We need a small folding quadcopter with a wooden frame for schools and clubs that run build-and-fly courses. The pupils put the frame together with bare hands, no tools and no glue, and then fly it indoors. The club keeps its fleet for years and mends it itself between lessons, so a broken frame piece or a dead motor has to come out and go back in the same way. Plan on 3,000 a year.

Folded, with propellers on, it has to stand in a locker 130 mm square and 105 mm high. Open, keep it within 270 mm corner to corner for the bench trays. It should weigh under 90 g ready to fly, give six and a half minutes of lively flying, and still climb with a 10 g accessory on top. Pupils will fly it into walls and land it upside down, and a flat wall or floor must never meet the rotors first. It should take a 4 N upward knock at the tip of an open arm, a 40 N flat landing, and 15 N from a hand working an accessory or a plug. The teacher must be able to stop it by radio and cut the power by hand. The charging racks take single 3.7 V lithium cells with a BT2.0 plug.

Our accessories sit in a recess 24.4 by 11 mm and 2.5 deep, with a 1.4 mm nib in each end. In it stand two 4.8 mm studs, 13 mm apart and 2.1 high, with a triangular key of 5.4 mm sides between them. They plug into two four-way sockets, 2 mm pitch, 38.2 mm apart. We're a small maker of wooden kits. Nobody here has time to build frames, and any tooling we order must open straight, with no moving side pieces.

---

The locker is the hardest limit, so I start there. Thrust has to come from rotors of useful size, and I expect about 65 mm. Four of those laid flat side by side in a 130 mm square fill it edge to edge, 2 x 65 = 130, with nothing left for the guards that they need. Arms that swing inward in plan therefore lose, and so does a rigid frame. The locker does have 105 mm of height. If the arms fold straight down, each rotor stands on edge in its own face of a box, and the craft stands on its arm tips.

That sets the arm. The hinge lies 33 mm from the centre and the tip 87.5 beyond it. With the ribs' roots 8.6 mm above the hinge line, just past the 6.8 mm electronics module on its centre plate, the folded craft is 96 mm high. With its arms toward the locker's corners it is 115 mm wide over the outermost cross pieces; straight across two arms it is 2 x (33 + 32) = 130. Open, the tips reach 120.5 mm from the centre, which makes 243 mm over their outer corners.

**Keeping the rotors off walls**

A flat hoop round each rotor would guard its sides, but the hub would still touch first upside down. I choose a cage of two upright ribs per arm, 28 mm apart, each an arch over a straight rail. The blades sweep through the ribs' windows. The crown is 32 mm above the hinge line and the hub's top 13, so an inverted craft rests on its crowns with 19 mm to spare. Against a wall square to the craft, the rib tips reach 96 mm from the centre and the blades 83. Against a wall across an arm it is 120 and 104. The price is that the blades stick out 17 mm beyond the ribs at the sides, where a finger or a chair leg can reach them. So each arm needs side guards outside the blade tips, close enough to stop a finger; their mass and folded clearance have to be worked out.

**Lift and energy**

The craft comes to about 79 g, or 89 with an accessory. The motor is an 8.5 x 20 mm coreless brushed type. A brushless one would last longer but needs three-phase control for each rotor, while this one needs only a transistor, a diode and a fuse. The club will replace motors, so they must come out easily.

I estimate 0.34 N per rotor at 21,700 rpm and 1.7 mN m, to be tested. Four give 1.36 N against 0.87 N loaded, a ratio of 1.6. Hovering loaded takes 1.7 x 22/35 = 1.1 mN m, which is the motor's whole continuous rating. At full throttle the motor needs about 1.8 V of back voltage plus 2.3 A x 0.45 ohm, 2.8 V in all, which a tired cell still gives. The drive is direct, and the motor's own bearings carry the propeller. A 55 mm rotor would raise the ideal hover power by 65/55, or 18%, and the flying time has no room for that.

Lively flight takes about 21 W, so 0.11 h needs 2.3 Wh. A 600 mAh cell holds 2.2 and would be all but drained, even allowing for the 4 g that it saves. 750 mAh holds 2.8, and I use 84% of it.

**A hinge from flat sheet**

Everything in the frame is 2 mm plywood, laser-cut: 29 pieces a craft, 87,000 a year, with no tooling. Separate hinge rods would work, but they are loose parts for a class to lose. Instead the centre ring, 80 mm across, carries pointed pins 5 mm wide, cut in one with it. Each rib has a 5.6 mm hole. The pin's diagonal is √(5² + 2²) = 5.4, so it turns with 0.2 play. Two corners left standing in the hole meet the pin's flat faces at 0 and 90 degrees. Thrust, 0.34 N x 39 mm = 13 N mm, presses the open arm onto these stops and never onto a catch.

The catch is separate. A small ramp on the ring lies in a notch in the rib's rim, and the rib itself is the spring. It bends inward by 1 mm to ride over the ramp, and a corner of the ring stops a pinching finger at 1.3. I estimate 1 to 3 N at the tip to fold an arm, so a downward knock folds it harmlessly.

An upward knock does not. It runs into the stops and bends two of the ring's four lobes. Windows in the lobes would save half a gram but leave necks 2.8 and 3.5 mm wide beside them. I estimate 64 MPa there at 4 N, more than the plywood bears even along its face grain; the lobes that lie across it would break sooner. So the lobes are solid. The half nearer the arm is 7.8 mm wide at its root, which brings the stress down to about 64 x 2.8/7.8 = 23 MPa. The ring's sheet has five plies, as three bear only about a sixth as much across the grain. I estimate that five bear 50 MPa along it and 25 across, so across it there is hardly any margin. This is the weakest place in the craft, and I keep it where the broken piece is one flat sheet part.

Four ties lock each pair of ribs together with half laps. Most slots are 2.1 mm wide, with small nodes that close to 1.8 and crush on the sheet, so they grip without glue. The slots must follow each batch's real thickness. Two ties in the keel carry a flat pad, and the pad carries the motor.

**Motor pods, propellers and feet**

The pod is PC-ABS for the motor's heat. Six crush ribs hold the can against a top lip, so thrust pulls it into its seat. Two clips snap under the pad and a key takes the torque. The pod's skirt runs on as two legs, and the open craft stands on eight of these. The propellers are polypropylene, one mould for each hand, pressed on the 1 mm shaft. All moulded parts come from two-plate moulds, so every clip and hook has a window above or beside its barb through which the steel can reach. The small beads inside the pods' legs have none and must spring off the core.

**Module, cell and wiring**

One board, 0.8 mm thick, fills an octagonal ABS case 48.4 mm across flats, with the accessory recess in its lid. The cell hangs under the ring in an ABS cradle, held by two elastic bands. Two hooks on the case pass through the ring and catch under the cradle, so the ring is clamped between them without screws. A foam pad, squeezed from 3 mm to 2.1 between ring and cell, pulls the hooks taut. Pushing the battery plug up with 15 N tips the case about its far edge and puts 15 x 44/38 = 17 N on the nearer hook. I estimate that it holds 25.

The cradle's four legs end 0.5 mm above the pods' feet. A hard landing bottoms on them, and the rest of its force goes straight into the ring instead of the hinges. Even if one leg takes all 40 N, its 1.8 x 1.8 mm section just above the rounded end sees 12 MPa, against the 40 or so at which ABS yields.

Each motor has two thin leads. They loop over the ring's edge beside the hinge, run between the ribs and under the keel, and are gripped in a slot in the pod's inner leg. The plugs are rated 2.5 A against an estimated 2.3, which is too near to rely on: the new motors' current decides whether they must be larger. The battery plug is rated 9 A and the craft draws about 7.5 at full throttle.

A slide switch on the module's side opposite the battery plug cuts the power by hand. One that fits the case carries only 0.3 A, so it works the gate of a transistor of 5 milliohms, which loses 7.5² x 0.005 = 0.3 W at full throttle. The knob stands 1.6 mm out of the case between two arms, 24 mm from the nearest blade. The ribs' roots leave about 16 mm there for a fingertip from above.

**Building and mending**

We supply the module closed with four screws and the motors pressed into their pods. The pupil presses the module onto the ring, snaps on the cradle, adds cell and bands, and hooks two ribs onto each pair of pins. The nose tie then holds the ribs apart, so they cannot slip off. The motor floor, pod, propeller and crown tie follow, and last the plugs. A dead motor comes out with its pod, once crown tie and propeller are off. Its plug sits flush in the case, so the port has round ends that let tweezers in beside it. A broken ring means taking all four arms off.

**Check against the brief**

- Folded size: met before guards, 115 x 115 x 96 mm, but only with the arms toward the locker's corners. Turned by 45 degrees it is 130 mm wide and has no clearance.
- Open size: met, 243 mm.
- Mass: open. It is 79 g now, and guards, new motors and the other changes must share the 11 g below the limit.
- Flying time: not yet met by the cell. It gives 6.5 minutes on paper with nothing to spare, so it must be sized again for the weight with guards and new motors, and tested. Missed by the motors, which at 21 W run above their continuous rating: they need a higher one, which may cost size and grams.
- Climb with 10 g: met on paper, 1.6 times the weight; to be tested. Long loaded hovers leave the motors no reserve.
- Flat walls and floors: met, by 12 mm or more with the craft level, and by about 7 when it hits a wall tilted. The blades' sides are still open.
- 4 N upward knock: on paper the ring's lobes see 23 MPa, against 50 along the grain but only about 25 across it. That is too close to count as met; to be tested across the grain before release, and if it breaks there the ring needs thicker sheet.
- 40 N landing: legs met by the sum above; the whole craft to be tested.
- 15 N on plug and accessory: to be tested.
- No tools or glue: met for the plywood joints. The cell's foam pad is self-adhesive, so rings must be supplied with it already on; the sensor's foam is inside the closed module. Missed for a dead motor, whose flush plug needs tweezers. A tab on its housing must stand out of the port for two fingers. The housing shows only 1.4 mm beyond its socket, so how the tab holds on it has to be worked out. The pod's clips end 1.2 mm up inside the keel and 6.6 mm from the ribs: bare fingers must be tried on them, and the clips lengthened if they can't be squeezed. The board needs a screwdriver.
- Years of use and mending: not shown. Nodes crush, and catches and leads wear, so one set of parts has to be refitted and folded many times over.
- Radio stop: built into the board, to be tested. Power is cut by the slide switch between two arms, where a finger from above stays clear of the blades; its transistor is to be tested at the full 7.5 A. The plug alone would not do, as it comes out downward and is easy to grip only with the arms open and the craft lifted. Pulling it still isolates everything.
- Cell, racks and accessories: met in size, with a BT2.0 plug, the given recess and sockets 38.2 mm apart. The order and voltage of the accessories' pins have to be asked of the buyer.
- 3,000 a year: open until the laser's hours for 87,000 pieces are worked out.
- Straight-opening tools: met for the clips and hooks by their windows; the pods' beads have to prove that they spring off the core.

**Still open**

The model that follows does not have these changes yet.

- Holding up its release: finger guards, motors for lively flight, a cell sized for the final weight, the motor plugs' tabs.

design.py (build123d, millimetres) builds the pieces and their assembly, and ends with product, the parts list, where each made piece names the folder of its shop programs. Its other words: bodies: what moves as one, the first standing still; joins: how the copies of a body hold; joints: a tree, each at 0 in the pose drawn; after: joints that move first; holds_by: the pair that keeps a setting, or hand, or load; lifted: off the floor for this move; stops: copies that meet at the end of a range; cables: drawn only; order: each copy with the way it comes from, and how far; show: about six seconds of the product at work; in_place: wound, tied or threaded where it sits; limbs: a latch, tab or flap that bends as part of its piece; yearly: how many are made in a year; spec: the ratings, loads, sizes and flows of such a product; drives: what moves each axis; tools: tool points with their payload; balances: it walks, flies, swims or balances. Part 1 of 2:

FILE: design.py
"""Folding plywood quadcopter: four cage arms hinged on a ring, under an octagonal flight module."""
import math

from build123d import *


# Plywood
PLY = 2  # measured on each batch of sheet; slots and notches follow it
SLOT = PLY + 0.1
NODE_GAP = PLY - 0.2  # between the crush nodes in a slot
NODE_AT, NODE_LONG = 1.4, 0.8  # from the slot's floor
LEAD_IN = 0.3
DIAGONALS = (45, 135, 225, 315)

# Ribs. In an arm u runs outward from the hinge, v along it and w toward the crown.
RIB_V = 14  # middle of each rib
RIB_NOSE = 87.5
NOSE_R, NOSE_TOP_R = 3, 9
RAIL_BOTTOM, RAIL_TOP = -8, -4
CROWN_W, BAND = 32, 4.3
MOTOR_U = 39
TOE = 8.6  # the arch's root, which lands on the ring and stops the open arm
ARCH_END_W = 5.5
WINDOW_ROOT, WINDOW_NOSE = (1.5, 9), (83.5, 4.5)
GUSSET_U = (73, 79)
KEEL_BOTTOM, KEEL_HALF, KEEL_SLOPE = -14, 13, 4
LUG_HALF, LUG_SLOPE = 3, 2.5
EYE_R, EYE_HOLE = 8, 5.6
NOTCH_DEEP, NOTCH_PLAY = 1.5, 0.3
RAMP_FOOT, RAMP_ANGLES = 7, (5, 21)  # one flank of each notch climbs from this radius to the rim, so that the detent gives before the ring does
PINCH_ROOT, PINCH = 23, 2.6  # an arm's ribs bend inward about this u by this angle as they leave their detents

# Ties and motor pad
TIE_HALF, TIE_BAR, TIE_HIGH = 17.7, 4, 8
EAR_V, EAR_R = 10.2, 2.2
NOSE_TIE_U = 82
MOTOR_TIE_PITCH = 20
PAD_TOP = -9
PAD_PLAY, PAD_GRIP = 0.05, 0.05  # beside the ribs; between the tabs and a tie's bar
TAB_V = (7.4, 10.9)  # the pad's tabs, inside the motor ties
PAD_HOLE = 11.8  # under the pod's flange

# Ring, cut from five-ply sheet
RING_R = 40
HINGE_R = 33
HINGE_Z = RIB_NOSE
FOLD = 90
SIDE_PLAY = 0.1
PIN_WIDE = 5
PIN_FULL_V = 12.8  # the pin tapers from here, so that a rib can be hooked on askew
PIN_TIP, PIN_CHEEK = (0.7, 8.5), (1.7, 10.4)  # u from the hinge, v
ASKEW, ASKEW_ABOUT = 42, (26.3, 14.3)  # how far, and about which u and v
TONGUE_U, TONGUE_V = 28.5, 8
LOCK_DEEP, LOCK_LAP = 1.3, 1  # a ramp of the ring in a rib's notch, along u and v; the rib presses on it, bent by 0.25
PINCH_U, PINCH_V = 27.3, 11.7  # a corner of the tongue that stops a squeezed rib
EYE_PLAY, NECK_R = 0.2, 1
RING_TOP = HINGE_Z + PLY / 2

# Cell and its cradle, under the ring; heights from the top of the ring
CELL, CELL_R = (43.6, 26.4, 9.6), 2.5
CELL_GAP = 2.1  # between ring and cell
CELL_PAD, CELL_PAD_R = (24, 14, 3), 2
CRADLE_WALL, CRADLE_PLAY, CRADLE_R, CRADLE_RIM = 1.2, 0.5, 1, -9
CRADLE_WINDOW, LEAD_NOTCH = (26, 24.6), (14, 3.5)  # round the pad; in the end walls, for the cell's leads
LEG_X, LEG_T, LEG_WIDE = 18, 2.2, (3.7, 1.8)  # wide at the rim and at the foot
CRADLE_DEEP = 20.5  # half a millimetre short of the pods' feet: a hard landing bottoms here and spares the hinges
HORN_Z, HORN_ROOT, HORN_OUT = -7.4, 16.7, 18.9  # the hooks for the straps
STRAP_D = 1.2  # a 1.5 cord, stretched by half
BATTERY_SOCKET_Y = 20.2
BATTERY_SOCKET = (6.4, 3.2, 6.5)  # BT2.0 type
BATTERY_PIN_PITCH = 3
BATTERY_PLUG_IN, BATTERY_PLUG_OUT = 4, 7  # its nose and its ribbed grip
SOCKET_WALL, PLUG_GRIP = 0.5, 0.08

# Flight module; heights from the top of the ring
MODULE_AF, MODULE_HIGH, SEAM_Z = 48.4, 6.8, 3.5
WALL, SKIN = 1.1, 1
EDGE, ROOT_R = 0.5, 0.25
DRAFT = 1
RECESS = (24.4, 11, 2.5)
RECESS_NIB = (5, 2, 1.4)  # foot, tip, height
STUD_X, STUD_D, STUD_BORE, STUD_HIGH = 6.5, 4.8, 3, 2.1
KEY_SIDE, KEY_HOLE_SIDE = 5.4, 2.4
HEADER_X, HEADER_WINDOW = 19.1, (2.8, 9)
LIGHT_AT, LIGHT_D = (3.3, 13.5), 1.1
PORT_WIDE, PORT_HIGH, PORT_BULGE = 5.7, 3.5, 0.9  # the round ends let tweezers in beside the plug
BOARD_Z, BOARD_T, BOARD_AF = 1.3, 0.8, 45.6
BOARD_TOP = BOARD_Z + BOARD_T
SCREW_PITCH, SCREW_D, SCREW_LONG, SCREW_HEAD = 20, 1.4, 5, 2.6
SCREW_CLEAR, SCREW_PILOT, SCREW_SINK, BOSS_D = 1.7, 1.1, 0.2, 3.2
GUIDE_PITCH, GUIDE = 13, (1.1, 1.1, 1)  # ribs that centre the lid: wide, proud, below the seam
HOOK_T, HOOK_WIDE, HOOK_BARB, HOOK_HEAD = 1, 8, 0.7, 2
HOOK_LEAN, HOOK_WINDOW = 0.1, 2  # its draft; the window in the floor over each barb
HOOK_PLAY = 0.2  # for a thick sheet; the cell's pad and straps take it up with about 7 N
PILOT_X, PILOT_D, PILOT_GRIP = 17, 4, 0.1  # two hollow pegs, tight in the ring, that place module and cradle
SUPPORT_X, SUPPORT = 17.5, (1, 8)  # under the accessory sockets
BAROMETER_AT, SENSOR_FOAM, SENSOR_FOAM_R = (-2.5, 13.5), (5, 5, 3), 1
FOAM_PIP = (2.5, 0.6)  # across, proud: with the barometer it squeezes the foam by 28%
HEADER, HEADER_PITCH = (2.4, 8.6, 4.3), 2  # 1 x 4 socket strip, 2 mm pitch
MOTOR_SOCKET_U, MOTOR_SOCKET = 20.7, (4.2, 5.5, 3.4)  # PicoBlade 53261-0371, 1.25 mm pitch
MOTOR_PLUG_IN, MOTOR_WIRE_V = 2.6, 1.25
SWITCH, SWITCH_KNOB, SWITCH_TRAVEL = (9, 3.5, 3.5), (1.5, 3, 1.5), 2  # power switch, opposite the battery socket

# Motor and pod; the pod's heights are from the top of the pad
MOTOR_D, MOTOR_LONG, MOTOR_NOSE = 8.5, 20, 3
SHAFT_D, SHAFT_OUT, MOTOR_LEAD_V = 1, 5, 1.2
POD_R, POD_HIGH, POD_ROUND = 5.6, 15.5, 1.1
POD_MOUTH, POD_LIP = 6.2, 1.2
POD_BORE, POD_GRIP, CRUSH_RIB_R = 8.55, 8.45, 0.5  # six crush ribs without draft, sized on the core pin to 0.03
CRUSH_RIB_Z = 8  # they grip where the wall is closed, above the clips' slits
LEG_GRIP, LEG_GRIP_LONG = 8.35, 2  # two ribs run on down the legs, which spring on the can's end, hot or cold
POD_BEAD = 0.2  # on those two ribs: it snaps behind the can
POD_FOOT, POD_LEG = 11, (6, 4.6)  # the skirt runs on as two legs, which the craft lands on; wide at root and foot
LEAD_D, LEAD_BEND, LEAD_SLOT = 0.9, 2.7, 1.7  # a slot in the inner leg grips both leads
FLANGE_R, FLANGE_T = 7.6, 1.3
SKIRT_R, POD_KEY = PAD_HOLE / 2 - 0.1, (1.6, 6.7)  # key: width, reach
CLIP_WIDE, CLIP_SLIT, CLIP_IN, CLIP_OUT, CLIP_WINDOW = 1.8, 0.8, 4.8, 5.85, 6.45
CLIP_BARB, CLIP_HEAD = 0.5, 1.7
CLIP_ROOT = 6
CATCH_Z, CATCH_SLOPE = -PLY - 0.05, 10  # a barb's slope lets it latch on a thick sheet too, and is too flat to cam out
GUARD_WIDE, GUARD_OUT, GUARD_HIGH = 1.2, 6.1, 7
POD_TURN = 10
MOTOR_W = PAD_TOP + POD_HIGH - POD_LIP
LEAD_W = MOTOR_W - MOTOR_LONG - LEAD_BEND

# Propeller
HUB_D, HUB_HIGH, HUB_W = 4, 6, 7
HUB_BORE, HUB_DEEP = 0.97, MOTOR_W + SHAFT_OUT - HUB_W  # the shaft bottoms in the bore
BLADE_Z, BLADE_EDGE = 4, 0.25
BLADE_HOLLOW = 0.01  # of the width: with the arched back it gives about 6% of camber
# A pitch of 35: about 35 g of thrust at 21,700 rpm and 1.7 mN m. Thick enough to fill
BLADE = (  # radius, width, rise to the leading edge, thickness
    (1, 3.2, 1.2, 1.2), (4, 4.8, 1.6, 1.1), (9, 6.7, 2, 1), (16, 7, 1.9, 1),
    (23, 6.4, 1.5, 0.9), (28, 5.4, 1.1, 0.8), (32.4, 4.2, 0.75, 0.7))

ON_FLOOR = (Align.CENTER, Align.CENTER, Align.MIN)
HANGING = (Align.CENTER, Align.CENTER, Align.MAX)
CRADLE_IN = CELL[1] / 2 + CRADLE_PLAY
CELL_TOP = -PLY - CELL_GAP
HOOK_Y, HOOK_CATCH = CRADLE_IN + CRADLE_WALL + 2 * HOOK_LEAN, CRADLE_RIM - HOOK_PLAY


def tan(degrees):
    return math.tan(math.radians(degrees))


def polar(radius, degrees):
    return radius * math.cos(math.radians(degrees)), radius * math.sin(math.radians(degrees))


def corners(sketch, *places):
    """The corners of a sketch that lie nearest to these places."""
    return [sketch.vertices().sort_by_distance((*p, 0))[0] for p in places]


def node(at):
    """A crush node on a slot's wall, from below to above at."""
    return [(wide / 2, at + along * NODE_LONG) for wide, along in ((SLOT, -1), (NODE_GAP, -0.5), (NODE_GAP, 0.5), (SLOT, 1))]


def lap_slot(deep, nodes=True):
    """A slot from y = 0 up to deep with a lead-in: a pair of nodes grips the sheet, or plain walls just take it."""
    wall = (SLOT if nodes else PLY) / 2
    half = [(wall + LEAD_IN, -1), (wall + LEAD_IN, 0), (wall, LEAD_IN), *node(deep - NODE_AT) * nodes, (wall, deep)]
    return half + [(-x, y) for x, y in reversed(half)]


def barb_tip(reach):
    """Height of the tip of a barb that reaches so far under a sheet of plywood."""
    return CATCH_Z - reach * tan(CATCH_SLOPE)


def tapered(top, bottom, wide_at_top, wide_at_bottom):
    """A trapezium about the upright axis."""
    return [(-wide_at_bottom / 2, bottom), (wide_at_bottom / 2, bottom), (wide_at_top / 2, top), (-wide_at_top / 2, top)]


def octagon(across):
    return [polar(across / 2 / math.cos(math.pi / 8), 22.5 + 45 * k) for k in range(8)]


def make_ring():
    shoulder, pin_in, pin_out = RIB_V + PLY / 2 + SIDE_PLAY, HINGE_R - PIN_WIDE / 2, HINGE_R + PIN_WIDE / 2
    rim, climb = HINGE_R - EYE_R, (LOCK_LAP + SIDE_PLAY) / LOCK_DEEP
    ramp = [(rim - EYE_PLAY, shoulder - (LOCK_DEEP + EYE_PLAY) * climb), (rim + LOCK_DEEP, shoulder)]
    stop = [(PINCH_U, PINCH_V), (rim - EYE_PLAY, PINCH_V - 2 * EYE_PLAY)]
    tip, cheek = ((HINGE_R + u, v) for u, v in (PIN_TIP, PIN_CHEEK))
    with BuildSketch() as bay:  # room for one arm
        with BuildLine():
            Polyline((RING_R + 1, 0), (TONGUE_U, 0), (TONGUE_U, TONGUE_V), *stop, *ramp, (pin_in, shoulder), (pin_in, PIN_FULL_V), tip, cheek,
                     (pin_out, PIN_FULL_V), (pin_out, shoulder), (RING_R + 1, shoulder), close=True)
        make_face()
        fillet(corners(bay, *ramp), NECK_R)
        fillet(corners(bay, (TONGUE_U, TONGUE_V), *stop, tip), 0.4)
        mirror(about=Plane.XZ)
    with BuildPart() as ring:
        with BuildSketch():
            Circle(RING_R)
            with PolarLocations(0, 4, DIAGONALS[0]):
                add(bay.sketch, mode=Mode.SUBTRACT)
            with PolarLocations(PILOT_X, 2):  # six flats grip each of the module's pilots
                RegularPolygon((PILOT_D - PILOT_GRIP) / 2, 6, major_radius=False, mode=Mode.SUBTRACT)
            with PolarLocations(HOOK_Y + (HOOK_T - HOOK_BARB) / 2, 2, 90):  # for the module's hooks
                RectangleRounded(HOOK_T + HOOK_BARB + 0.6, HOOK_WIDE + 1, 0.6, mode=Mode.SUBTRACT)
            with Locations((0, BATTERY_SOCKET_Y)):
                RectangleRounded(BATTERY_SOCKET[0] + 0.8, BATTERY_SOCKET[1] + 0.8, 0.6, mode=Mode.SUBTRACT)
        extrude(amount=PLY)
    return ring.part


def make_rib():
    toe, arch_end = (-TOE, PLY / 2), (RIB_NOSE, ARCH_END_W)
    keel = [(MOTOR_U + KEEL_HALF + KEEL_SLOPE, RAIL_BOTTOM), (MOTOR_U + KEEL_HALF, KEEL_BOTTOM),
            (MOTOR_U - KEEL_HALF, KEEL_BOTTOM), (MOTOR_U - KEEL_HALF - KEEL_SLOPE, RAIL_BOTTOM)]
    gusset = [(GUSSET_U[1], RAIL_BOTTOM + TIE_HIGH), (GUSSET_U[0], RAIL_TOP)]
    lug_w = CROWN_W - TIE_HIGH
    lug = [(MOTOR_U - LUG_HALF, lug_w), (MOTOR_U + LUG_HALF, lug_w),
           (MOTOR_U + LUG_HALF + 1.5 * LUG_SLOPE, lug_w + 1.5 * TIE_BAR), (MOTOR_U - LUG_HALF - 1.5 * LUG_SLOPE, lug_w + 1.5 * TIE_BAR)]
    floor, flank, stop = NOTCH_DEEP - EYE_R, PLY / 2 + NOTCH_PLAY, (PLY + EYE_HOLE) / 2
    ramp = [polar(RAMP_FOOT, 180 + RAMP_ANGLES[0]), polar((RAMP_FOOT + EYE_R) / 2, 180 + sum(RAMP_ANGLES) / 2), polar(EYE_R, 180 + RAMP_ANGLES[1])]
    folded_ramp = [(w, u) for u, w in ramp]
    with BuildSketch() as eye:  # two corners are left standing: the flat pin stops on them, open and folded
        Circle(EYE_HOLE / 2)
        with Locations((-stop, stop), (stop, -stop)):
            Rectangle(EYE_HOLE, EYE_HOLE, mode=Mode.SUBTRACT)
    with BuildSketch() as window:
        with BuildLine():
            TangentArc((MOTOR_U, CROWN_W - BAND), WINDOW_ROOT, tangent=(-1, 0))
            TangentArc((MOTOR_U, CROWN_W - BAND), WINDOW_NOSE, tangent=(1, 0))
            Polyline(WINDOW_NOSE, *gusset, (EYE_R, RAIL_TOP), (EYE_R, 0))
            ThreePointArc((EYE_R, 0), polar(EYE_R, 30), polar(EYE_R, 60))
            Line(polar(EYE_R, 60), WINDOW_ROOT)
        make_face()
        Polygon(*lug, align=None, mode=Mode.SUBTRACT)
        fillet(corners(window, WINDOW_ROOT, WINDOW_NOSE, (EYE_R, RAIL_TOP), gusset[1], *lug[:2]), 2)
        fillet(corners(window, (MOTOR_U - LUG_HALF - LUG_SLOPE, CROWN_W - BAND), (MOTOR_U + LUG_HALF + LUG_SLOPE, CROWN_W - BAND)), 2)
    with BuildPart() as rib:
        with BuildSketch() as outline:
            with BuildLine():
                TangentArc((MOTOR_U, CROWN_W), toe, tangent=(-1, 0))
                TangentArc((MOTOR_U, CROWN_W), arch_end, tangent=(1, 0))
                Polyline(arch_end, (RIB_NOSE, RAIL_BOTTOM), *keel, (flank, RAIL_BOTTOM))
                Polyline((flank, RAIL_BOTTOM), (flank, floor), (folded_ramp[0][0], floor), folded_ramp[0])  # the notch that holds the arm folded
                ThreePointArc(*folded_ramp)
                ThreePointArc(folded_ramp[-1], polar(EYE_R, 225), ramp[-1])
                ThreePointArc(*ramp)
                Polyline(ramp[0], (floor, ramp[0][1]), (floor, PLY / 2), toe)  # the notch that holds it open
            make_face()
            fillet(corners(outline, arch_end), NOSE_TOP_R)
            fillet(corners(outline, (RIB_NOSE, RAIL_BOTTOM), *keel), NOSE_R)
            add(window.sketch, mode=Mode.SUBTRACT)
            add(eye.sketch, mode=Mode.SUBTRACT)
            with Locations((MOTOR_U - MOTOR_TIE_PITCH / 2, KEEL_BOTTOM), (MOTOR_U + MOTOR_TIE_PITCH / 2, KEEL_BOTTOM),
                           (NOSE_TIE_U, RAIL_BOTTOM), Location((MOTOR_U, CROWN_W), 180)):
                Polygon(*lap_slot(TIE_BAR), align=None, mode=Mode.SUBTRACT)
        extrude(amount=PLY, dir=(0, 0, 1))
    return rib.part


def tie_half(nodes):
    """Half a tie: the bar, and an ear that straddles the rib."""
    with BuildSketch() as half:
        Polygon((0, 0), (TIE_HALF, 0), (TIE_HALF, TIE_HIGH), (EAR_V, TIE_HIGH), (EAR_V, TIE_BAR), (0, TIE_BAR), align=None)
        fillet(corners(half, (TIE_HALF, 0)), TIE_HALF - RIB_V - PLY / 2)
        fillet(corners(half, (TIE_HALF, TIE_HIGH), (EAR_V, TIE_HIGH)), EAR_R)
        with Locations(Location((RIB_V, TIE_HIGH), 180)):
            Polygon(*lap_slot(TIE_HIGH - TIE_BAR, nodes), align=None, mode=Mode.SUBTRACT)
    return half.sketch


def make_cross_tie():
    half = tie_half(nodes=True)
    with BuildPart() as tie:
        with BuildSketch() as outline:
            add(half)
            fillet(corners(outline, (EAR_V, TIE_BAR)), 1.2)
            mirror(about=Plane.YZ)
        extrude(amount=PLY)
    return tie.part


def make_motor_tie():
    half = tie_half(nodes=False)  # the keel's nodes grip it, so that nothing prises the ear over the pad's tab
    with BuildPart() as tie:
        with BuildSketch():
            add(half)
            with Locations((sum(TAB_V) / 2 + PAD_GRIP, PAD_TOP - PLY / 2 - KEEL_BOTTOM)):  # takes a tab of the motor pad
                Rectangle(TAB_V[1] - TAB_V[0], PLY, mode=Mode.SUBTRACT)
            mirror(about=Plane.YZ)
        extrude(amount=PLY)
    return tie.part


def make_motor_pad():
    long, wide = MOTOR_TIE_PITCH - PLY, 2 * (RIB_V - PLY / 2 - PAD_PLAY)
    with BuildPart() as pad:
        with BuildSketch() as outline:
            Rectangle(long, wide)
            chamfer(outline.vertices(), 1)
            with GridLocations(0, sum(TAB_V), 1, 2):
                Rectangle(MOTOR_TIE_PITCH + PLY, TAB_V[1] - TAB_V[0])
            chamfer(outline.vertices().group_by(Axis.X)[0] + outline.vertices().group_by(Axis.X)[-1], LEAD_IN)
            Circle(PAD_HOLE / 2, mode=Mode.SUBTRACT)
            with PolarLocations(POD_KEY[1] / 2 + 0.2, 1, POD_TURN):  # keyway for the pod
                Rectangle(POD_KEY[1], POD_KEY[0] + 0.2, mode=Mode.SUBTRACT)
        extrude(amount=PLY)
    return pad.part


def lead_notches():
    """The notches in the cradle's end walls."""
    wide, high = LEAD_NOTCH
    with BuildPart() as notches:
        with BuildSketch(Plane.YZ):
            Polygon(*tapered(CRADLE_RIM + high, CRADLE_RIM, wide - high, wide), align=None)
        extrude(amount=CELL[0], both=True)
    return notches.part


def make_battery_cradle():  # a frame round the cell that the module's hooks hold against the ring
    long, wide, high = CELL[0] + 2 * CRADLE_PLAY, 2 * CRADLE_IN, -PLY - CRADLE_RIM
    wall, lean, notches = CRADLE_IN + CRADLE_WALL / 2, LEG_T * tan(DRAFT), lead_notches()
    with BuildPart() as leg:
        with BuildSketch(Plane.YZ):  # horn for a strap
            Polygon((wall, CRADLE_RIM), (HORN_OUT, CRADLE_RIM), (HORN_OUT - 0.1, HORN_Z + STRAP_D), (HORN_OUT - 0.8, HORN_Z + STRAP_D),
                    (HORN_ROOT + STRAP_D, HORN_Z), (HORN_ROOT, HORN_Z), (HORN_ROOT - lean, HORN_Z + STRAP_D), (wall, -PLY - CRADLE_WALL), align=None)
        extrude(amount=LEG_T, both=True)
        with BuildSketch(Plane.YZ) as shank:
            foot = [(CRADLE_IN + 0.2, -CRADLE_DEEP), (CRADLE_IN + 0.2 + LEG_WIDE[1], -CRADLE_DEEP)]
            Polygon((CRADLE_IN, CRADLE_RIM), *foot, (CRADLE_IN + LEG_WIDE[0], CRADLE_RIM), align=None)
            fillet(corners(shank, *foot), 0.6)
        extrude(amount=LEG_T, both=True)
        with BuildSketch(Plane.XZ):  # draft, both ways from the rim
            Polygon(*tapered(-PLY, CRADLE_RIM, LEG_T - 2 * high * tan(DRAFT), LEG_T), align=None)
            Polygon(*tapered(CRADLE_RIM, -CRADLE_DEEP, LEG_T, LEG_T - 2 * (CRADLE_DEEP + CRADLE_RIM) * tan(DRAFT)), align=None)
        extrude(amount=wide, both=True, mode=Mode.INTERSECT)
        mirror(about=Plane.XZ)
    with BuildPart() as cradle:
        with BuildSketch(Plane.XY.offset(CRADLE_RIM)):
            RectangleRounded(long + 2 * CRADLE_WALL, wide + 2 * CRADLE_WALL, CRADLE_R + CRADLE_WALL)
        extrude(amount=high, taper=DRAFT)
        fillet(cradle.edges().group_by(Axis.Z)[-1], CRADLE_WALL)
        with BuildSketch(Plane.XY.offset(CRADLE_RIM)):
            RectangleRounded(long, wide, CRADLE_R)
        extrude(amount=high - CRADLE_WALL, taper=DRAFT, mode=Mode.SUBTRACT)
        fillet(cradle.edges(Select.LAST).group_by(Axis.Z)[-1], ROOT_R)
        with BuildSketch(Plane.XY.offset(-PLY)):
            RectangleRounded(*CRADLE_WINDOW, CELL_PAD_R)
            with PolarLocations(PILOT_X, 2):
                Circle(PILOT_D / 2 + 0.1)
        extrude(amount=-CRADLE_WALL, mode=Mode.SUBTRACT)
        add(notches, mode=Mode.SUBTRACT)
        with GridLocations(2 * LEG_X, 0, 2, 1):
            add(leg.part)
    return cradle.part


def make_battery_strap():  # hooked on two of the cradle's horns, with a strand under the cell on each side of them
    side, bend = (LEG_T + STRAP_D) / 2, CELL_R + STRAP_D / 2
    under, horn = CELL_TOP - CELL[2] - STRAP_D / 2 + 0.1, Vector(0, HORN_ROOT + STRAP_D / 2, HORN_Z + STRAP_D / 2)
    corner = Vector(side, CELL[1] / 2 - CELL_R, under + bend)
    out, up = horn.Y - corner.Y, horn.Z - corner.Z
    slope = math.degrees(math.atan2(up, out) + math.asin(bend / math.hypot(up, out)))
    with BuildPart() as strap:
        with BuildLine() as path:
            Line((side, 0, under), (side, corner.Y, under))
            wrap = TangentArc((side, corner.Y, under), corner + Vector(0, *polar(bend, slope - 90)), tangent=(0, 1, 0))
            strand = Line(wrap @ 1, wrap @ 1 + (wrap % 1) * ((horn - wrap @ 1).dot(wrap % 1) - side))
            TangentArc(strand @ 1, strand @ 1 + (wrap % 1) * side - Vector(side, 0, 0), tangent=wrap % 1)
        with BuildSketch(Plane(path.line @ 0, z_dir=(0, 1, 0))):
            Circle(STRAP_D / 2)
        sweep(path=path.wire())
        mirror(about=Plane.XZ)
        mirror(about=Plane.YZ)
    return strap.part


def make_battery_pad():
    with BuildPart() as pad:
        with BuildSketch():
            RectangleRounded(*CELL_PAD[:2], CELL_PAD_R)
        extrude(amount=CELL_PAD[2])
    return pad.part


def make_sensor_foam():  # open-cell, keeps the rotors' gusts off the barometer
    with BuildPart() as foam:
        with BuildSketch():
            RectangleRounded(*SENSOR_FOAM[:2], SENSOR_FOAM_R)
        extrude(amount=SENSOR_FOAM[2])
    return foam.part


def ports():
    """The openings for the four motor plugs and the switch's knob, half in the lid and half in the base."""
    half = PORT_WIDE / 2
    with BuildSketch() as port:
        with BuildLine():
            TangentArc((half + PORT_BULGE, SEAM_Z), (half, BOARD_TOP + PORT_HIGH), tangent=(0, 1))
            TangentArc((half + PORT_BULGE, SEAM_Z), (half, BOARD_TOP), tangent=(0, -1))
            Polyline((half, BOARD_TOP), (0, BOARD_TOP), (0, BOARD_TOP + PORT_HIGH), (half, BOARD_TOP + PORT_HIGH))
        make_face()
        mirror(about=Plane.YZ)
    with BuildPart() as openings:
        with BuildSketch(*[Plane.YZ.rotated((0, 0, angle)).offset(MODULE_AF / 2 - WALL / 2) for angle in DIAGONALS]):
            add(port.sketch)
        extrude(amount=WALL, both=True)
        with Locations((0, (WALL - MODULE_AF) / 2, BOARD_TOP + SWITCH[2] / 2)):
            Box(SWITCH_KNOB[0] + SWITCH_TRAVEL + 0.5, 2 * WALL, SWITCH_KNOB[2] + 0.5)
    return openings.part


def recess_outline(wall=0):
    """The lid's recess with a nib in each end, grown by wall."""
    x, y, shift = RECESS[0] / 2 + wall, RECESS[1] / 2 + wall, 0.4 * wall
    foot, tip = RECESS_NIB[0] / 2 - shift, RECESS_NIB[1] / 2 - shift
    end = [(x, -y), (x, -foot), (x - RECESS_NIB[2], -tip), (x - RECESS_NIB[2], tip), (x, foot), (x, y)]
    return end + [(-a, -b) for a, b in end]


def make_module_lid():
    ceiling, floor = MODULE_HIGH - SKIN, MODULE_HIGH - RECESS[2]
    inner = MODULE_AF / 2 - WALL
    openings = ports()
    with BuildPart() as lid:
        with BuildSketch(Plane.XY.offset(SEAM_Z)):
            Polygon(*octagon(MODULE_AF), align=None)
        extrude(amount=MODULE_HIGH - SEAM_Z, taper=DRAFT)
        fillet(lid.edges().group_by(Axis.Z)[-1], EDGE)
        with BuildSketch(Plane.XY.offset(SEAM_Z)):
            Polygon(*octagon(2 * inner), align=None)
        extrude(amount=ceiling - SEAM_Z, taper=DRAFT, mode=Mode.SUBTRACT)
        # Recess that keys a stacked accessory
        with BuildSketch(Plane.XY.offset(ceiling)):
            Polygon(*recess_outline(SKIN), align=None)
        extrude(amount=floor - SKIN - ceiling, taper=DRAFT)
        fillet(lid.edges().filter_by_position(Axis.Z, ceiling - 0.01, ceiling + 0.01), ROOT_R)
        with BuildSketch(Plane.XY.offset(MODULE_HIGH)):
            Polygon(*recess_outline(), align=None)
        extrude(amount=-RECESS[2], taper=DRAFT, mode=Mode.SUBTRACT)
        fillet(lid.edges().filter_by_position(Axis.Z, floor - 0.01, floor + 0.01), ROOT_R)
        with BuildSketch(Plane.XY.offset(floor)):
            with GridLocations(2 * STUD_X, 0, 2, 1):
                Circle(STUD_D / 2)
                Circle(STUD_BORE / 2, mode=Mode.SUBTRACT)
            with Locations((0, -KEY_SIDE / 8)):
                RegularPolygon(KEY_SIDE / math.sqrt(3), 3, rotation=90)
                RegularPolygon(KEY_HOLE_SIDE / math.sqrt(3), 3, rotation=90, mode=Mode.SUBTRACT)
        extrude(amount=STUD_HIGH)
        chamfer(lid.edges().filter_by_position(Axis.Z, floor + STUD_HIGH - 0.01, floor + STUD_HIGH + 0.01), 0.15)
        # Windows for the accessory sockets, and the status light's hole, which also vents the barometer
        with BuildSketch(Plane.XY.offset(MODULE_HIGH)):
            with GridLocations(2 * HEADER_X, 0, 2, 1):
                Rectangle(*HEADER_WINDOW)
            with Locations(LIGHT_AT):
                Circle(LIGHT_D / 2)
        extrude(amount=-SKIN, mode=Mode.SUBTRACT)
        with BuildSketch(Plane.XY.offset(MODULE_HIGH)):
            with GridLocations(2 * HEADER_X, 0, 2, 1):
                Rectangle(HEADER_WINDOW[0] + 2 * EDGE, HEADER_WINDOW[1] + 2 * EDGE)
        extrude(amount=-EDGE, taper=45, mode=Mode.SUBTRACT)
        add(openings, mode=Mode.SUBTRACT)
        # Screw bosses that press the board down
        with BuildSketch(Plane.XY.offset(ceiling)):
            with GridLocations(SCREW_PITCH, SCREW_PITCH, 2, 2):
                Circle(BOSS_D / 2)
        extrude(amount=BOARD_TOP - ceiling, taper=DRAFT)
        fillet(lid.edges(Select.LAST).filter_by(GeomType.CIRCLE).group_by(Axis.Z)[-1], ROOT_R)
        with Locations((0, 0, BOARD_TOP)):
            with GridLocations(SCREW_PITCH, SCREW_PITCH, 2, 2):
                Cylinder(SCREW_PILOT / 2, ceiling - BOARD_TOP, align=ON_FLOOR, mode=Mode.SUBTRACT)
                Cone(SCREW_D / 2 + 0.1, SCREW_PILOT / 2, LEAD_IN, align=ON_FLOOR, mode=Mode.SUBTRACT)
        with Locations((*BAROMETER_AT, ceiling)):
            Cone(FOAM_PIP[0] / 2 - LEAD_IN, FOAM_PIP[0] / 2, FOAM_PIP[1], align=HANGING)
        # Ribs that centre the lid in the base
        with BuildSketch(Plane.XY.offset(ceiling)):
            with PolarLocations(inner - 0.1 - GUIDE[1] / 2, 4):
                with GridLocations(0, GUIDE_PITCH, 1, 2):
                    Rectangle(GUIDE[1], GUIDE[0])
        extrude(amount=SEAM_Z - GUIDE[2] - ceiling, taper=DRAFT / 2)
        with BuildSketch(Plane.XY.offset(ceiling)):
            with PolarLocations(inner, 4):
                with GridLocations(0, GUIDE_PITCH, 1, 2):
                    Rectangle(GUIDE[1], GUIDE[0])
        extrude(amount=SEAM_Z - ceiling, taper=DRAFT / 2)
    return lid.part


def hook_face():
    """A hook of the base, seen from the front."""
    end = HOOK_CATCH - HOOK_HEAD
    return tapered(0, end, HOOK_WIDE, HOOK_WIDE + 2 * end * tan(DRAFT))


def make_module_base():
    catch_y, hook_end = HOOK_Y - HOOK_LEAN, HOOK_CATCH - HOOK_HEAD
    barb_y, openings = catch_y - HOOK_BARB, ports()
    with BuildPart() as hooks:  # they pass through the ring and catch squarely under the cradle's rim
        with BuildSketch(Plane.YZ):
            Polygon((HOOK_Y, 0), (catch_y, HOOK_CATCH), (barb_y, HOOK_CATCH), (barb_y, HOOK_CATCH - 0.3), (catch_y, hook_end),
                    (HOOK_Y + HOOK_T - 2 * HOOK_LEAN, hook_end), (HOOK_Y + HOOK_T, 0), align=None)
            mirror(about=Plane.YZ)
        extrude(amount=HOOK_WIDE, both=True)
        with BuildSketch(Plane.XZ):
            Polygon(*hook_face(), align=None)
        extrude(amount=MODULE_AF / 2, both=True, mode=Mode.INTERSECT)
    with BuildPart() as base:
        with BuildSketch(Plane.XY.offset(SEAM_Z)):
            Polygon(*octagon(MODULE_AF), align=None)
        extrude(amount=-SEAM_Z, taper=DRAFT)
        fillet(base.edges().group_by(Axis.Z)[0], EDGE)
        with BuildSketch(Plane.XY.offset(SEAM_Z)):
            Polygon(*octagon(MODULE_AF - 2 * WALL), align=None)
        extrude(amount=SKIN - SEAM_Z, taper=DRAFT, mode=Mode.SUBTRACT)
        fillet(base.edges().filter_by_position(Axis.Z, SKIN - 0.01, SKIN + 0.01), ROOT_R)
        add(openings, mode=Mode.SUBTRACT)
        # Seats for the board
        with BuildSketch(Plane.XY.offset(SKIN)):
            with GridLocations(SCREW_PITCH, SCREW_PITCH, 2, 2):
                Circle(BOSS_D / 2 + 0.6)
            with GridLocations(2 * SUPPORT_X, 0, 2, 1):
                Rectangle(*SUPPORT)
        extrude(amount=BOARD_Z - SKIN)
        with Locations(Plane.XY.rotated((180, 0, 0))):
            with GridLocations(SCREW_PITCH, SCREW_PITCH, 2, 2):
                CounterSinkHole(SCREW_CLEAR / 2, SCREW_HEAD / 2 + SCREW_SINK, BOARD_Z, 90)
        # Opening for the battery socket, and a window over each hook's barb
        with BuildSketch():
            with Locations((0, BATTERY_SOCKET_Y)):
                RectangleRounded(BATTERY_SOCKET[0] + 0.4, BATTERY_SOCKET[1] + 0.4, 0.3)
            with PolarLocations(HOOK_Y - HOOK_WINDOW / 2, 2, 90):
                Rectangle(HOOK_WINDOW, HOOK_WIDE)
        extrude(amount=SKIN, mode=Mode.SUBTRACT)
        add(hooks.part)
        # Pilots
        with BuildSketch():
            with PolarLocations(PILOT_X, 2):
                Circle(PILOT_D / 2)
                Circle(PILOT_D / 2 - SKIN, mode=Mode.SUBTRACT)
        extrude(amount=-PLY - CRADLE_WALL)
        chamfer(base.edges(Select.LAST).group_by(Axis.Z)[0].group_by(SortBy.RADIUS)[-1], LEAD_IN)
    return base.part


def make_flight_board():
    with BuildPart() as board:
        with BuildSketch():
            Polygon(*octagon(BOARD_AF), align=None)
            with GridLocations(SCREW_PITCH, SCREW_PITCH, 2, 2):
                Circle(SCREW_CLEAR / 2, mode=Mode.SUBTRACT)
        extrude(amount=BOARD_T)
    return board.part


def clip_slits():
    """The slits on both sides of a pod's two clips."""
    near, bottom = CLIP_WIDE / 2, CATCH_Z - CLIP_HEAD - 1
    lean = (CLIP_ROOT - bottom) * tan(0.6)
    with BuildPart() as slits:
        with BuildSketch(Plane.XZ):
            Polygon((near, CLIP_ROOT), (near - lean, bottom), (near + CLIP_SLIT + lean, bottom), (near + CLIP_SLIT, CLIP_ROOT), align=None)
            mirror(about=Plane.YZ)
        extrude(amount=CLIP_WINDOW, both=True)
    return slits.part


def make_motor_pod():
    foot_r, top_r, lip_z = POD_R - FLANGE_T * tan(DRAFT), POD_R - POD_HIGH * tan(DRAFT), POD_HIGH - POD_LIP
    mouth_r, toe_r = POD_BORE / 2 + (lip_z + POD_FOOT) * tan(0.6), SKIRT_R - POD_FOOT * tan(DRAFT)
    gap, clip_end, tip_z = CLIP_WIDE / 2 + CLIP_SLIT, CATCH_Z - CLIP_HEAD, barb_tip(CLIP_BARB)
    rear, rib_at, grip_at = lip_z - MOTOR_LONG, POD_GRIP / 2 + CRUSH_RIB_R, LEG_GRIP / 2 + CRUSH_RIB_R
    slits = clip_slits()
    with BuildPart() as pod:
        with BuildSketch(Plane.XZ) as section:
            Polygon((mouth_r + LEAD_IN, -POD_FOOT), (toe_r - LEAD_IN, -POD_FOOT), (toe_r, LEAD_IN - POD_FOOT), (SKIRT_R, 0), (FLANGE_R, 0), (FLANGE_R - 0.03, FLANGE_T),
                    (foot_r, FLANGE_T), (top_r, POD_HIGH), (POD_MOUTH / 2, POD_HIGH), (POD_MOUTH / 2, lip_z), (POD_BORE / 2, lip_z),
                    (mouth_r, LEAD_IN - POD_FOOT), align=None)
            fillet(corners(section, (top_r, POD_HIGH)), POD_ROUND)
            fillet(corners(section, (FLANGE_R, FLANGE_T), (foot_r, FLANGE_T)), 0.4)
            fillet(corners(section, (POD_BORE / 2, lip_z)), ROOT_R)
        revolve(axis=Axis.Z)
        with BuildSketch(Plane.YZ):  # below the pad two legs are left of the skirt
            Polygon(*tapered(-PLY, -POD_FOOT, 2 * FLANGE_R, 2 * FLANGE_R), align=None)
            Polygon(*tapered(-PLY, -POD_FOOT, *POD_LEG), align=None, mode=Mode.SUBTRACT)
        extrude(amount=FLANGE_R, both=True, mode=Mode.SUBTRACT)
        with BuildSketch(Plane.YZ):  # slot for the leads
            Polygon(*tapered(LEAD_W - PAD_TOP + LEAD_D / 2, -POD_FOOT, LEAD_SLOT, LEAD_SLOT + LEAD_IN), align=None)
        extrude(amount=-FLANGE_R, mode=Mode.SUBTRACT)
        with Locations((0, 0, CRUSH_RIB_Z)):  # crush ribs with pointed feet
            with PolarLocations(rib_at, 6):
                Cylinder(CRUSH_RIB_R, lip_z - CRUSH_RIB_Z, align=ON_FLOOR)
                Cone(0.15, CRUSH_RIB_R, 1, align=HANGING)
        with Locations((0, 0, rear)):  # two of them run on down the legs to their beads
            with PolarLocations(rib_at, 2):
                Cylinder(CRUSH_RIB_R, CRUSH_RIB_Z - rear, align=ON_FLOOR)
            with PolarLocations(grip_at, 2):
                Cone(CRUSH_RIB_R, CRUSH_RIB_R - 0.1, LEG_GRIP_LONG, align=ON_FLOOR)
            with PolarLocations(grip_at - POD_BEAD - 0.1, 2):
                Cone(0.3, CRUSH_RIB_R - 0.1, 1.5, rotation=(0, -CATCH_SLOPE, 0), align=HANGING)
        with Locations((SKIRT_R - 0.5, 0, 0)):  # key against the motor's torque
            Box(POD_KEY[1] - SKIRT_R + 0.5, POD_KEY[0], PLY, align=(Align.MIN, Align.CENTER, Align.MAX))
        # Ribs that guard the clips
        with BuildSketch(Plane.XY.offset(FLANGE_T / 2)):
            with GridLocations(2 * gap + GUARD_WIDE, 2 * GUARD_OUT - 1.8, 2, 2):
                Rectangle(GUARD_WIDE, 1.8)
        extrude(amount=GUARD_HIGH - FLANGE_T / 2, taper=0.6)
        # Two clips, each hanging in a window of wall and flange
        with Locations((0, 0, CLIP_ROOT)):
            Box(CLIP_WIDE + CLIP_SLIT, 2 * CLIP_WINDOW, CLIP_ROOT + PLY, align=HANGING, mode=Mode.SUBTRACT)
        with BuildSketch(Plane.YZ):
            Polygon((CLIP_IN + 0.2, clip_end), (CLIP_OUT, clip_end), (CLIP_OUT + CLIP_BARB, tip_z - 0.3), (CLIP_OUT + CLIP_BARB, tip_z), (CLIP_OUT + 0.04, CATCH_Z),
                    (CLIP_OUT - 0.05, CLIP_ROOT), (CLIP_IN + 0.3, GUARD_HIGH), (CLIP_IN - 0.1, CLIP_ROOT), (CLIP_IN, CATCH_Z), align=None)
            mirror(about=Plane.YZ)
        extrude(amount=CLIP_WIDE / 2, both=True)
        add(slits, mode=Mode.SUBTRACT)
    return pod.part


def propeller(hand):
    """Two thin cambered blades on a hub; hand 1 lifts as it turns anticlockwise from above, -1 clockwise."""
    with BuildPart() as blade:
        for radius, wide, rise, thick in BLADE:
            lead, trail, land = Vector(hand * wide / 2, BLADE_Z + rise / 2), Vector(-hand * wide / 2, BLADE_Z - rise / 2), Vector(0, BLADE_EDGE / 2)
            belly = trail + (lead - trail) * 0.6 - land + Vector(0, BLADE_HOLLOW * wide)
            with BuildSketch(Plane.YZ.offset(radius)):
                with BuildLine():
                    Line(lead + land, lead - land)
                    Spline(lead - land, belly, trail - land)
                    Line(trail - land, trail + land)
                    Spline(trail + land, belly + Vector(0, thick), lead + land)
                make_face()
        loft()
    with BuildPart() as prop:
        with BuildSketch(Plane.XZ) as section:
            Polygon((HUB_BORE / 2 + LEAD_IN, 0), (HUB_D / 2 - 0.1, 0), (HUB_D / 2, BLADE_Z - 1), (HUB_D / 2, BLADE_Z + 1), (HUB_D / 2 - 0.05, HUB_HIGH),
                    (0, HUB_HIGH), (0, HUB_DEEP), (HUB_BORE / 2, HUB_DEEP), (HUB_BORE / 2, LEAD_IN), align=None)
            fillet(corners(section, (HUB_D / 2, HUB_HIGH)), 0.5)
        revolve(axis=Axis.Z)
        with PolarLocations(0, 2):
            add(blade.part)
    return prop.part


def make_propeller_ccw():
    return propeller(1)


def make_propeller_cw():
    return propeller(-1)


def make_motor_can():
    with BuildPart() as can:
        Cylinder(MOTOR_D / 2, MOTOR_LONG, align=HANGING)
        fillet(can.edges().group_by(Axis.Z)[-1], 0.4)
        Cylinder(MOTOR_NOSE / 2, 0.5, align=ON_FLOOR)
        with Locations((0, 0, -MOTOR_LONG)):  # the rear cap lies inside the rolled rim
            Cylinder(MOTOR_D / 2 - 0.5, 0.4, align=ON_FLOOR, mode=Mode.SUBTRACT)
        with Locations((0, 0, 0.5)):
            Hole(SHAFT_D / 2 + 0.03, MOTOR_LONG - 2.5)
    return can.part


def make_motor_shaft():
    with BuildPart() as shaft:
        with Locations((0, 0, SHAFT_OUT)):
            Cylinder(SHAFT_D / 2, SHAFT_OUT + MOTOR_LONG - 3, align=HANGING)
        chamfer(shaft.edges().group_by(Axis.Z)[-1], 0.1)
    return shaft.part


def make_motor_socket():
    long, wide, high = MOTOR_SOCKET
    with BuildPart() as socket:
        Box(long, wide, high, align=ON_FLOOR)
        Box(2.5, wide + 3.4, 0.25, align=ON_FLOOR)  # solder tabs
        with Locations((long / 2, 0, high / 2)):
            Box(2 * MOTOR_PLUG_IN, wide - 2 * SOCKET_WALL, high - 2 * SOCKET_WALL, mode=Mode.SUBTRACT)
        with Locations((long / 2 - MOTOR_PLUG_IN, 0, SOCKET_WALL)):  # polarising rib
            Box(MOTOR_PLUG_IN, 0.6, 0.4, align=(Align.MIN, Align.CENTER, Align.MIN))
    return socket.part


def make_motor_plug():
    long, wide, high = MOTOR_SOCKET
    out = MODULE_AF / 2 - MOTOR_SOCKET_U - long / 2
    with BuildPart() as plug:
        Box(out, wide, high - 0.2, align=(Align.MIN, Align.CENTER, Align.CENTER))
        Box(MOTOR_PLUG_IN, wide - 2 * SOCKET_WALL + PLUG_GRIP, high - 2 * SOCKET_WALL + PLUG_GRIP, align=(Align.MAX, Align.CENTER, Align.CENTER))
        with Locations((0, 0, SOCKET_WALL - high / 2)):  # polarising groove
            Box(MOTOR_PLUG_IN, 0.7, 0.5, align=(Align.MAX, Align.CENTER, Align.MIN), mode=Mode.SUBTRACT)
    return plug.part


def make_power_switch():  # its knob is at one end of its travel
    with BuildPart() as switch:
        Box(*SWITCH, align=ON_FLOOR)
        with Locations((SWITCH_TRAVEL / 2, -SWITCH[1] / 2, SWITCH[2] / 2)):
            Box(*SWITCH_KNOB, align=(Align.CENTER, Align.MAX, Align.CENTER))
    return switch.part


def make_accessory_socket():
    with BuildPart() as socket:
        Box(*HEADER, align=ON_FLOOR)
        with Locations((0, 0, HEADER[2])):
            with GridLocations(0, HEADER_PITCH, 1, 4):
                Box(0.8, 0.8, HEADER[2] - 0.5, align=HANGING, mode=Mode.SUBTRACT)
    return socket.part


def battery_key(grip=0):
    """Section of the battery plug's nose: two cut corners let it in one way only."""
    x, y = ((side + grip) / 2 - SOCKET_WALL for side in BATTERY_SOCKET[:2])
    return (-x, -y), (x, -y), (x, y - 0.7), (x - 0.7, y), (0.7 - x, y), (-x, y - 0.7)


def make_battery_socket():
    with BuildPart() as socket:
        Box(*BATTERY_SOCKET, align=HANGING)
        with BuildSketch(Plane.XY.offset(-BATTERY_SOCKET[2])):
            Polygon(*battery_key(), align=None)
        extrude(amount=BATTERY_PLUG_IN, mode=Mode.SUBTRACT)
    return socket.part


def make_battery_plug():
    with BuildPart() as plug:
        Box(*BATTERY_SOCKET[:2], BATTERY_PLUG_OUT, align=HANGING)
        fillet(plug.edges().filter_by(Axis.Z), 0.6)
        with Locations(Plane.XZ.shift_origin((0, 0, -0.6 * BATTERY_PLUG_OUT))):  # grooves for the fingers
            with GridLocations(BATTERY_SOCKET[0], 1.5, 2, 3):
                Cylinder(0.3, BATTERY_SOCKET[1], mode=Mode.SUBTRACT)
        with BuildSketch():
            Polygon(*battery_key(PLUG_GRIP), align=None)
        extrude(amount=BATTERY_PLUG_IN)
    return plug.part


def make_battery():
    with BuildPart() as cell:
        Box(*CELL, align=HANGING)
        fillet(cell.edges().filter_by(Axis.X), CELL_R)
        fillet(cell.faces().sort_by(Axis.X)[0].edges() + cell.faces().sort_by(Axis.X)[-1].edges(), 1)
    return cell.part


def make_case_screw():
    with BuildPart() as screw:
        Cylinder(SCREW_D / 2, SCREW_LONG, align=HANGING)
        Cone(SCREW_D / 2, SCREW_HEAD / 2, (SCREW_HEAD - SCREW_D) / 2, align=HANGING)
        with PolarLocations(0, 2, 0, 180):  # cross recess
            Box(1.5, 0.35, 0.5, align=HANGING, mode=Mode.SUBTRACT)
    return screw.part


# Places. Arms 1 and 3 carry the anticlockwise rotors.
MODULE = Pos(0, 0, RING_TOP)
BAYS = [MODULE * Rot(0, 0, angle) for angle in DIAGONALS]
ARMS = [Rot(0, 0, angle) * Pos(HINGE_R, 0, HINGE_Z) * Rot(0, FOLD, 0) for angle in DIAGONALS]
HANDS = (1, -1, 1, -1)
PLUG_Z = BOARD_TOP + MOTOR_SOCKET[2] / 2
BATTERY_PLUG_Z = BOARD_Z - BATTERY_SOCKET[2]


def upright(u, w, way=1):
    """A tie that stands across the arm at u, with its straight edge at w and its ears toward way."""
    return Plane((u - PLY / 2, 0, w), x_dir=(0, way, 0), z_dir=(1, 0, 0)).location


def point(place, *xyz):
    return [round(c, 3) for c in (place * Pos(*xyz)).position]


def way(place, *xyz):
    return [round(c, 5) for c in (place * Pos(*xyz)).position - place.position]

if __name__ == "__main__":
    ring, rib, cross_tie, motor_tie, motor_pad = make_ring(), make_rib(), make_cross_tie(), make_motor_tie(), make_motor_pad()
    pod, propeller_ccw, propeller_cw = make_motor_pod(), make_propeller_ccw(), make_propeller_cw()
    can_ccw, can_cw, shaft_ccw, shaft_cw = make_motor_can(), make_motor_can(), make_motor_shaft(), make_motor_shaft()
    lid, base, board, sensor_foam, screw = make_module_lid(), make_module_base(), make_flight_board(), make_sensor_foam(), make_case_screw()
    motor_socket, motor_plug, accessory_socket = make_motor_socket(), make_motor_plug(), make_accessory_socket()
    power_switch = make_power_switch()
    cradle, strap, battery_pad = make_battery_cradle(), make_battery_strap(), make_battery_pad()
    battery, battery_socket, battery_plug = make_battery(), make_battery_socket(), make_battery_plug()
    assembly = Compound(children=[
        MODULE * Pos(0, 0, -PLY) * ring,  # Ring-1
        *[arm * Pos(0, side * RIB_V + PLY / 2, 0) * Rot(90, 0, 0) * rib for arm in ARMS for side in (-1, 1)],  # Rib
        *[arm * place * cross_tie for arm in ARMS for place in (upright(NOSE_TIE_U, RAIL_BOTTOM), upright(MOTOR_U, CROWN_W, -1))],  # Cross tie
        *[arm * upright(MOTOR_U + side * MOTOR_TIE_PITCH / 2, KEEL_BOTTOM) * motor_tie for arm in ARMS for side in (-1, 1)],  # Motor tie
        *[arm * Pos(MOTOR_U, 0, PAD_TOP - PLY / 2) * Rot(90 - 90 * hand, 0, 0) * Pos(0, 0, -PLY / 2) * motor_pad for arm, hand in zip(ARMS, HANDS)],  # Motor pad
        *[arm * Pos(MOTOR_U, 0, PAD_TOP) * Rot(0, 0, hand * POD_TURN) * pod for arm, hand in zip(ARMS, HANDS)],  # Motor pod
        *[arm * Pos(MOTOR_U, 0, MOTOR_W) * can_ccw for arm in ARMS[::2]],  # Motor can CCW
        *[arm * Pos(MOTOR_U, 0, MOTOR_W) * can_cw for arm in ARMS[1::2]],  # Motor can CW
        *[arm * Pos(MOTOR_U, 0, MOTOR_W) * shaft_ccw for arm in ARMS[::2]],  # Motor shaft CCW
        *[arm * Pos(MOTOR_U, 0, MOTOR_W) * shaft_cw for arm in ARMS[1::2]],  # Motor shaft CW
        *[arm * Pos(MOTOR_U, 0, HUB_W) * Rot(0, 0, 90) * propeller_ccw for arm in ARMS[::2]],  # Propeller CCW
        *[arm * Pos(MOTOR_U, 0, HUB_W) * Rot(0, 0, 90) * propeller_cw for arm in ARMS[1::2]],  # Propeller CW
        MODULE * base,  # Module base-1
        MODULE * lid,  # Module lid-1
        MODULE * Pos(0, 0, BOARD_Z) * board,  # Flight board-1
        MODULE * Pos(*BAROMETER_AT, MODULE_HIGH - SKIN - SENSOR_FOAM[2]) * sensor_foam,  # Sensor foam-1
        *[MODULE * place * Pos(0, 0, SCREW_SINK) * Rot(180, 0, 0) * screw for place in GridLocations(SCREW_PITCH, SCREW_PITCH, 2, 2)],  # Case screw
        *[MODULE * Pos(side * HEADER_X, 0, BOARD_TOP) * accessory_socket for side in (-1, 1)],  # Accessory socket
        *[bay * Pos(MOTOR_SOCKET_U, 0, BOARD_TOP) * motor_socket for bay in BAYS],  # Motor socket
        *[bay * Pos(MOTOR_SOCKET_U + MOTOR_SOCKET[0] / 2, 0, PLUG_Z) * motor_plug for bay in BAYS],  # Motor plug
        MODULE * Pos(0, (SWITCH[1] - BOARD_AF) / 2, BOARD_TOP) * power_switch,  # Power switch-1
        MODULE * Pos(0, BATTERY_SOCKET_Y, BOARD_Z) * battery_socket,  # Battery socket-1
        MODULE * Pos(0, BATTERY_SOCKET_Y, BATTERY_PLUG_Z) * battery_plug,  # Battery plug-1
        MODULE * cradle,  # Battery cradle-1
        MODULE * Pos(0, 0, -PLY - CELL_PAD[2]) * battery_pad,  # Battery pad-1
        MODULE * Pos(0, 0, CELL_TOP) * battery,  # Battery-1
        *[MODULE * Pos(side * LEG_X, 0, 0) * strap for side in (-1, 1)],  # Battery strap
    ])


NUMBERS = (1, 2, 3, 4)
MOTORS = {hand: f"coreless motor 8.5 x 20, {turn}, shaft 1, 3.2 V rated, 3.7 V at most, 39000 rpm free, 0.45 ohm"
          for hand, turn in (("CCW", "anticlockwise (CCW, marked B)"), ("CW", "clockwise (CW, marked A)"))}
# Newtons: one rotor; five times the weight at an open arm's nose; fifty times the weight on the feet;
# a hundred times the cell's weight, against a wall; a hand on the plug or on an accessory
THRUST, KNOCK, LANDING, CRASH, PLUGGING = 0.34, 4, 40, 18, 15
UP, DOWN = [0, 0, 1], [0, 0, -1]


def pair(piece, n):
    """Arm n's two copies of a piece."""
    return [f"{piece}-{2 * n - 1}", f"{piece}-{2 * n}"]


def handed(piece, n):
    """Arm n's copy of a piece that comes in both hands."""
    return f"{piece} {'CCW' if HANDS[n - 1] > 0 else 'CW'}-{(n + 1) // 2}"


def plywood(folder):
    return {"folder": folder, "material": "plywood", "finish": "maple"}


def pinch(n, side):
    """The root of arm n's rib on that side, the spring of its detent: the ring's ramp or a finger bends it inward."""
    return {"name": f"pinch {2 * n - (side < 0)}", "of": pair("Rib", n)[side > 0], "box": [[-EYE_R - 1, KEEL_BOTTOM, -1], [PINCH_ROOT, CROWN_W, PLY + 1]],
            "at": point(ARMS[n - 1], PINCH_ROOT, side * RIB_V, 0), "axis": way(ARMS[n - 1], 0, 0, side), "range": [0, PINCH]}


def motor_lead(n, side):
    """From the plug, in a loop round the hinge, under the keel, through the slot in the pod's leg and up into the motor's rear cap."""
    bay, arm, loop_v, slot_v = BAYS[n - 1], ARMS[n - 1], side * 2.5, side * LEAD_SLOT / 4
    pod = arm * Pos(MOTOR_U, 0, 0) * Rot(0, 0, HANDS[n - 1] * POD_TURN)
    return {"d": LEAD_D, "finish": "black plastic", "through": [
        ["frame", point(bay, MODULE_AF / 2, side * MOTOR_WIRE_V, PLUG_Z), way(bay, 1, 0, 0)],
        ["frame", point(bay, 31.5, loop_v, 3), way(bay, 1, 0, -0.6)],
        [f"arm {n}", point(arm, 4.5, loop_v, -1), way(arm, 1, 0, -0.6)],
        [f"arm {n}", point(arm, 17, loop_v, -5.8), way(arm, 1, 0, -0.6)],
        [f"arm {n}", point(arm, 25, 0.8 * loop_v, -13.3), way(arm, 1, 0, -1)],
        [f"arm {n}", point(pod, -SKIRT_R - 0.5, slot_v, LEAD_W), way(pod, 1, 0, 0)],
        [f"arm {n}", point(pod, -MOTOR_D / 2 + 0.5, slot_v, LEAD_W), way(pod, 1, 0, 0)],
        [f"arm {n}", point(pod, 0, side * MOTOR_LEAD_V, MOTOR_W - MOTOR_LONG + 0.4), way(pod, 0, 0, 1)]]}


def battery_lead(side, finish):
    """From the cell's end, out through the cradle's notch, back under the cell and up into the plug."""
    apart, bend, plug = side * BATTERY_PIN_PITCH / 2, 4.3, BATTERY_PLUG_Z - BATTERY_PLUG_OUT
    under = plug - bend
    return {"d": 1.4, "finish": finish, "through": [
        ["frame", point(MODULE, CELL[0] / 2, apart, under + 2 * bend), [1, 0, 0]],
        ["frame", point(MODULE, CELL[0] / 2 + bend, apart, under + bend), DOWN],
        ["frame", point(MODULE, CELL[0] / 2, apart, under), [-1, 0, 0]],
        ["frame", point(MODULE, 10, apart, under), [-1, 0, 0]],
        ["frame", point(MODULE, apart, 10, under), [0, 1, 0]],
        ["frame", point(MODULE, apart, BATTERY_SOCKET_Y - bend, under), [0, 1, 0]],
        ["frame", point(MODULE, apart, BATTERY_SOCKET_Y, plug), UP]]}


def arm_steps(n):
    """Each rib goes up through the ring askew and swings onto its pin; the nose tie then holds both apart while the floor is pressed in."""
    bay, arm, (nose_tie, crown_tie), ties = BAYS[n - 1], ARMS[n - 1], pair("Cross tie", n), pair("Motor tie", n)
    from_inside = [way(arm, 0, 0, -TIE_HIGH - 0.5), way(arm, 60, 0, 0)]
    return [
        *[{"put": [name], "turn": {"at": point(bay, ASKEW_ABOUT[0], side * ASKEW_ABOUT[1], 0), "axis": UP, "angle": -side * ASKEW},
           "path": [way(arm, 12, 0, 0), way(arm, 0, 0, 70)]} for name, side in zip(pair("Rib", n), (-1, 1))],
        {"put": [nose_tie], "path": from_inside},
        {"group": f"floor {n}", "steps": [{"put": [f"Motor pad-{n}"]}, {"put": ties[:1], "from": UP, "travel": 5}, {"put": ties[1:], "from": DOWN, "travel": 5}]},
        {"put": [f"@floor {n}"], "path": [from_inside[0], way(arm, 80, 0, 0)]},
        {"group": f"motor {n}", "steps": [{"put": [f"Motor pod-{n}"]}, {"put": [handed("Motor can", n), handed("Motor shaft", n)], "from": way(arm, 0, 0, -1), "travel": 35}]},
        {"put": [f"@motor {n}"], "from": way(arm, 0, 0, 1), "travel": 55},
        {"put": [handed("Propeller", n)], "path": [way(arm, 0, 0, 4.5), way(arm, 0, 55, 0)]},
        {"put": [crown_tie], "from": way(arm, 0, 0, 1), "travel": 12}]


def unlock(angle):
    return {f"pinch {k}": angle for k in range(1, 9)}


def spin(turns):
    return {f"rotor {n}": 360 * turns for n in NUMBERS}


product = {
    "name": "Folding plywood quadcopter",
    "yearly": 3000,
    "pieces": {
        "Ring": plywood("ring"),
        "Rib": plywood("rib"),
        "Cross tie": plywood("cross_tie"),
        "Motor tie": plywood("motor_tie"),
        "Motor pad": plywood("motor_pad"),
        "Battery cradle": {"folder": "battery_cradle", "material": "ABS", "finish": "black plastic"},
        "Motor pod": {"folder": "motor_pod", "material": "PC-ABS", "finish": "white plastic"},
        "Propeller CCW": {"folder": "propeller_ccw", "material": "PP", "finish": "black plastic"},
        "Propeller CW": {"folder": "propeller_cw", "material": "PP", "finish": "black plastic"},
        "Module lid": {"folder": "module_lid", "material": "ABS", "finish": "white plastic"},
        "Module base": {"folder": "module_base", "material": "ABS", "finish": "white plastic"},
        "Flight board": {"folder": "flight_board", "material": "FR4", "finish": "green"},
        "Battery pad": {"folder": "battery_pad", "material": "foam", "finish": "black foam"},
        "Sensor foam": {"folder": "sensor_foam", "material": "foam", "finish": "black foam"},
        **{f"Motor can {hand}": {"bought": name, "material": "steel", "finish": "blackened steel", "grams": 5.47} for hand, name in MOTORS.items()},
        **{f"Motor shaft {hand}": {"bought": name, "material": "stainless steel", "finish": "steel", "grams": 0.18} for hand, name in MOTORS.items()},
        "Motor socket": {"bought": "wire-to-board socket PicoBlade 53261-0371, 3 way, 1.25 mm pitch, 2.5 A with two ways loaded", "material": "PA6", "finish": "white plastic", "grams": 0.1},
        "Motor plug": {"bought": "crimp plug PicoBlade 51021-0300, 3 way, 1.25 mm pitch, 2.5 A, outer ways fitted with 26 AWG", "material": "PA6", "finish": "white plastic", "grams": 0.05},
        "Accessory socket": {"bought": "pin header, female 1x4, 2 mm pitch, 4.3 mm high, surface mount", "material": "PBT-GF30", "finish": "black plastic", "grams": 0.1},
        "Power switch": {"bought": "slide switch, 1 pole, 2 way, 9 x 3.5 x 3.5, side knob 3 long, surface mount, 0.3 A", "material": "PA6", "finish": "black plastic", "grams": 0.2},
        "Battery socket": {"bought": "battery connector BT2.0, keyed board socket, 2 pins, 9 A", "material": "PA6", "finish": "white plastic", "grams": 0.25},
        "Battery plug": {"bought": "battery connector BT2.0, keyed cable plug, 2 pins, 9 A", "material": "PA6", "finish": "white plastic", "grams": 0.25},
        "Battery": {"bought": "lithium polymer pouch cell 43.6 x 26.4 x 9.6, 3.7 V, 750 mAh, 25C, with leads and a protection board against short, overcharge and deep discharge",
                    "material": "foil pouch, lithium polymer", "finish": "silver foil", "grams": 18.5},
        "Battery strap": {"bought": "elastic band, silicone 50 Shore A, 17 inside x 1.5 round", "material": "silicone", "finish": "black rubber", "grams": 0.12},
        "Case screw": {"bought": "countersunk thread-forming screw for plastics 1.4 x 5, cross recess", "material": "steel", "finish": "zinc steel", "grams": 0.06,
                       "threads": [{"male": True, "d": SCREW_D, "pitch": -0.5, "from": [0, 0, -0.8], "to": [0, 0, -SCREW_LONG]}]},
    },
    "bodies": {
        "frame": ["Ring-1"],
        **{f"arm {n}": [*pair("Rib", n), *pair("Cross tie", n), *pair("Motor tie", n), f"Motor pad-{n}", f"Motor pod-{n}", handed("Motor can", n)] for n in NUMBERS},
        **{f"propeller {n}": [handed("Motor shaft", n), handed("Propeller", n)] for n in NUMBERS},
    },
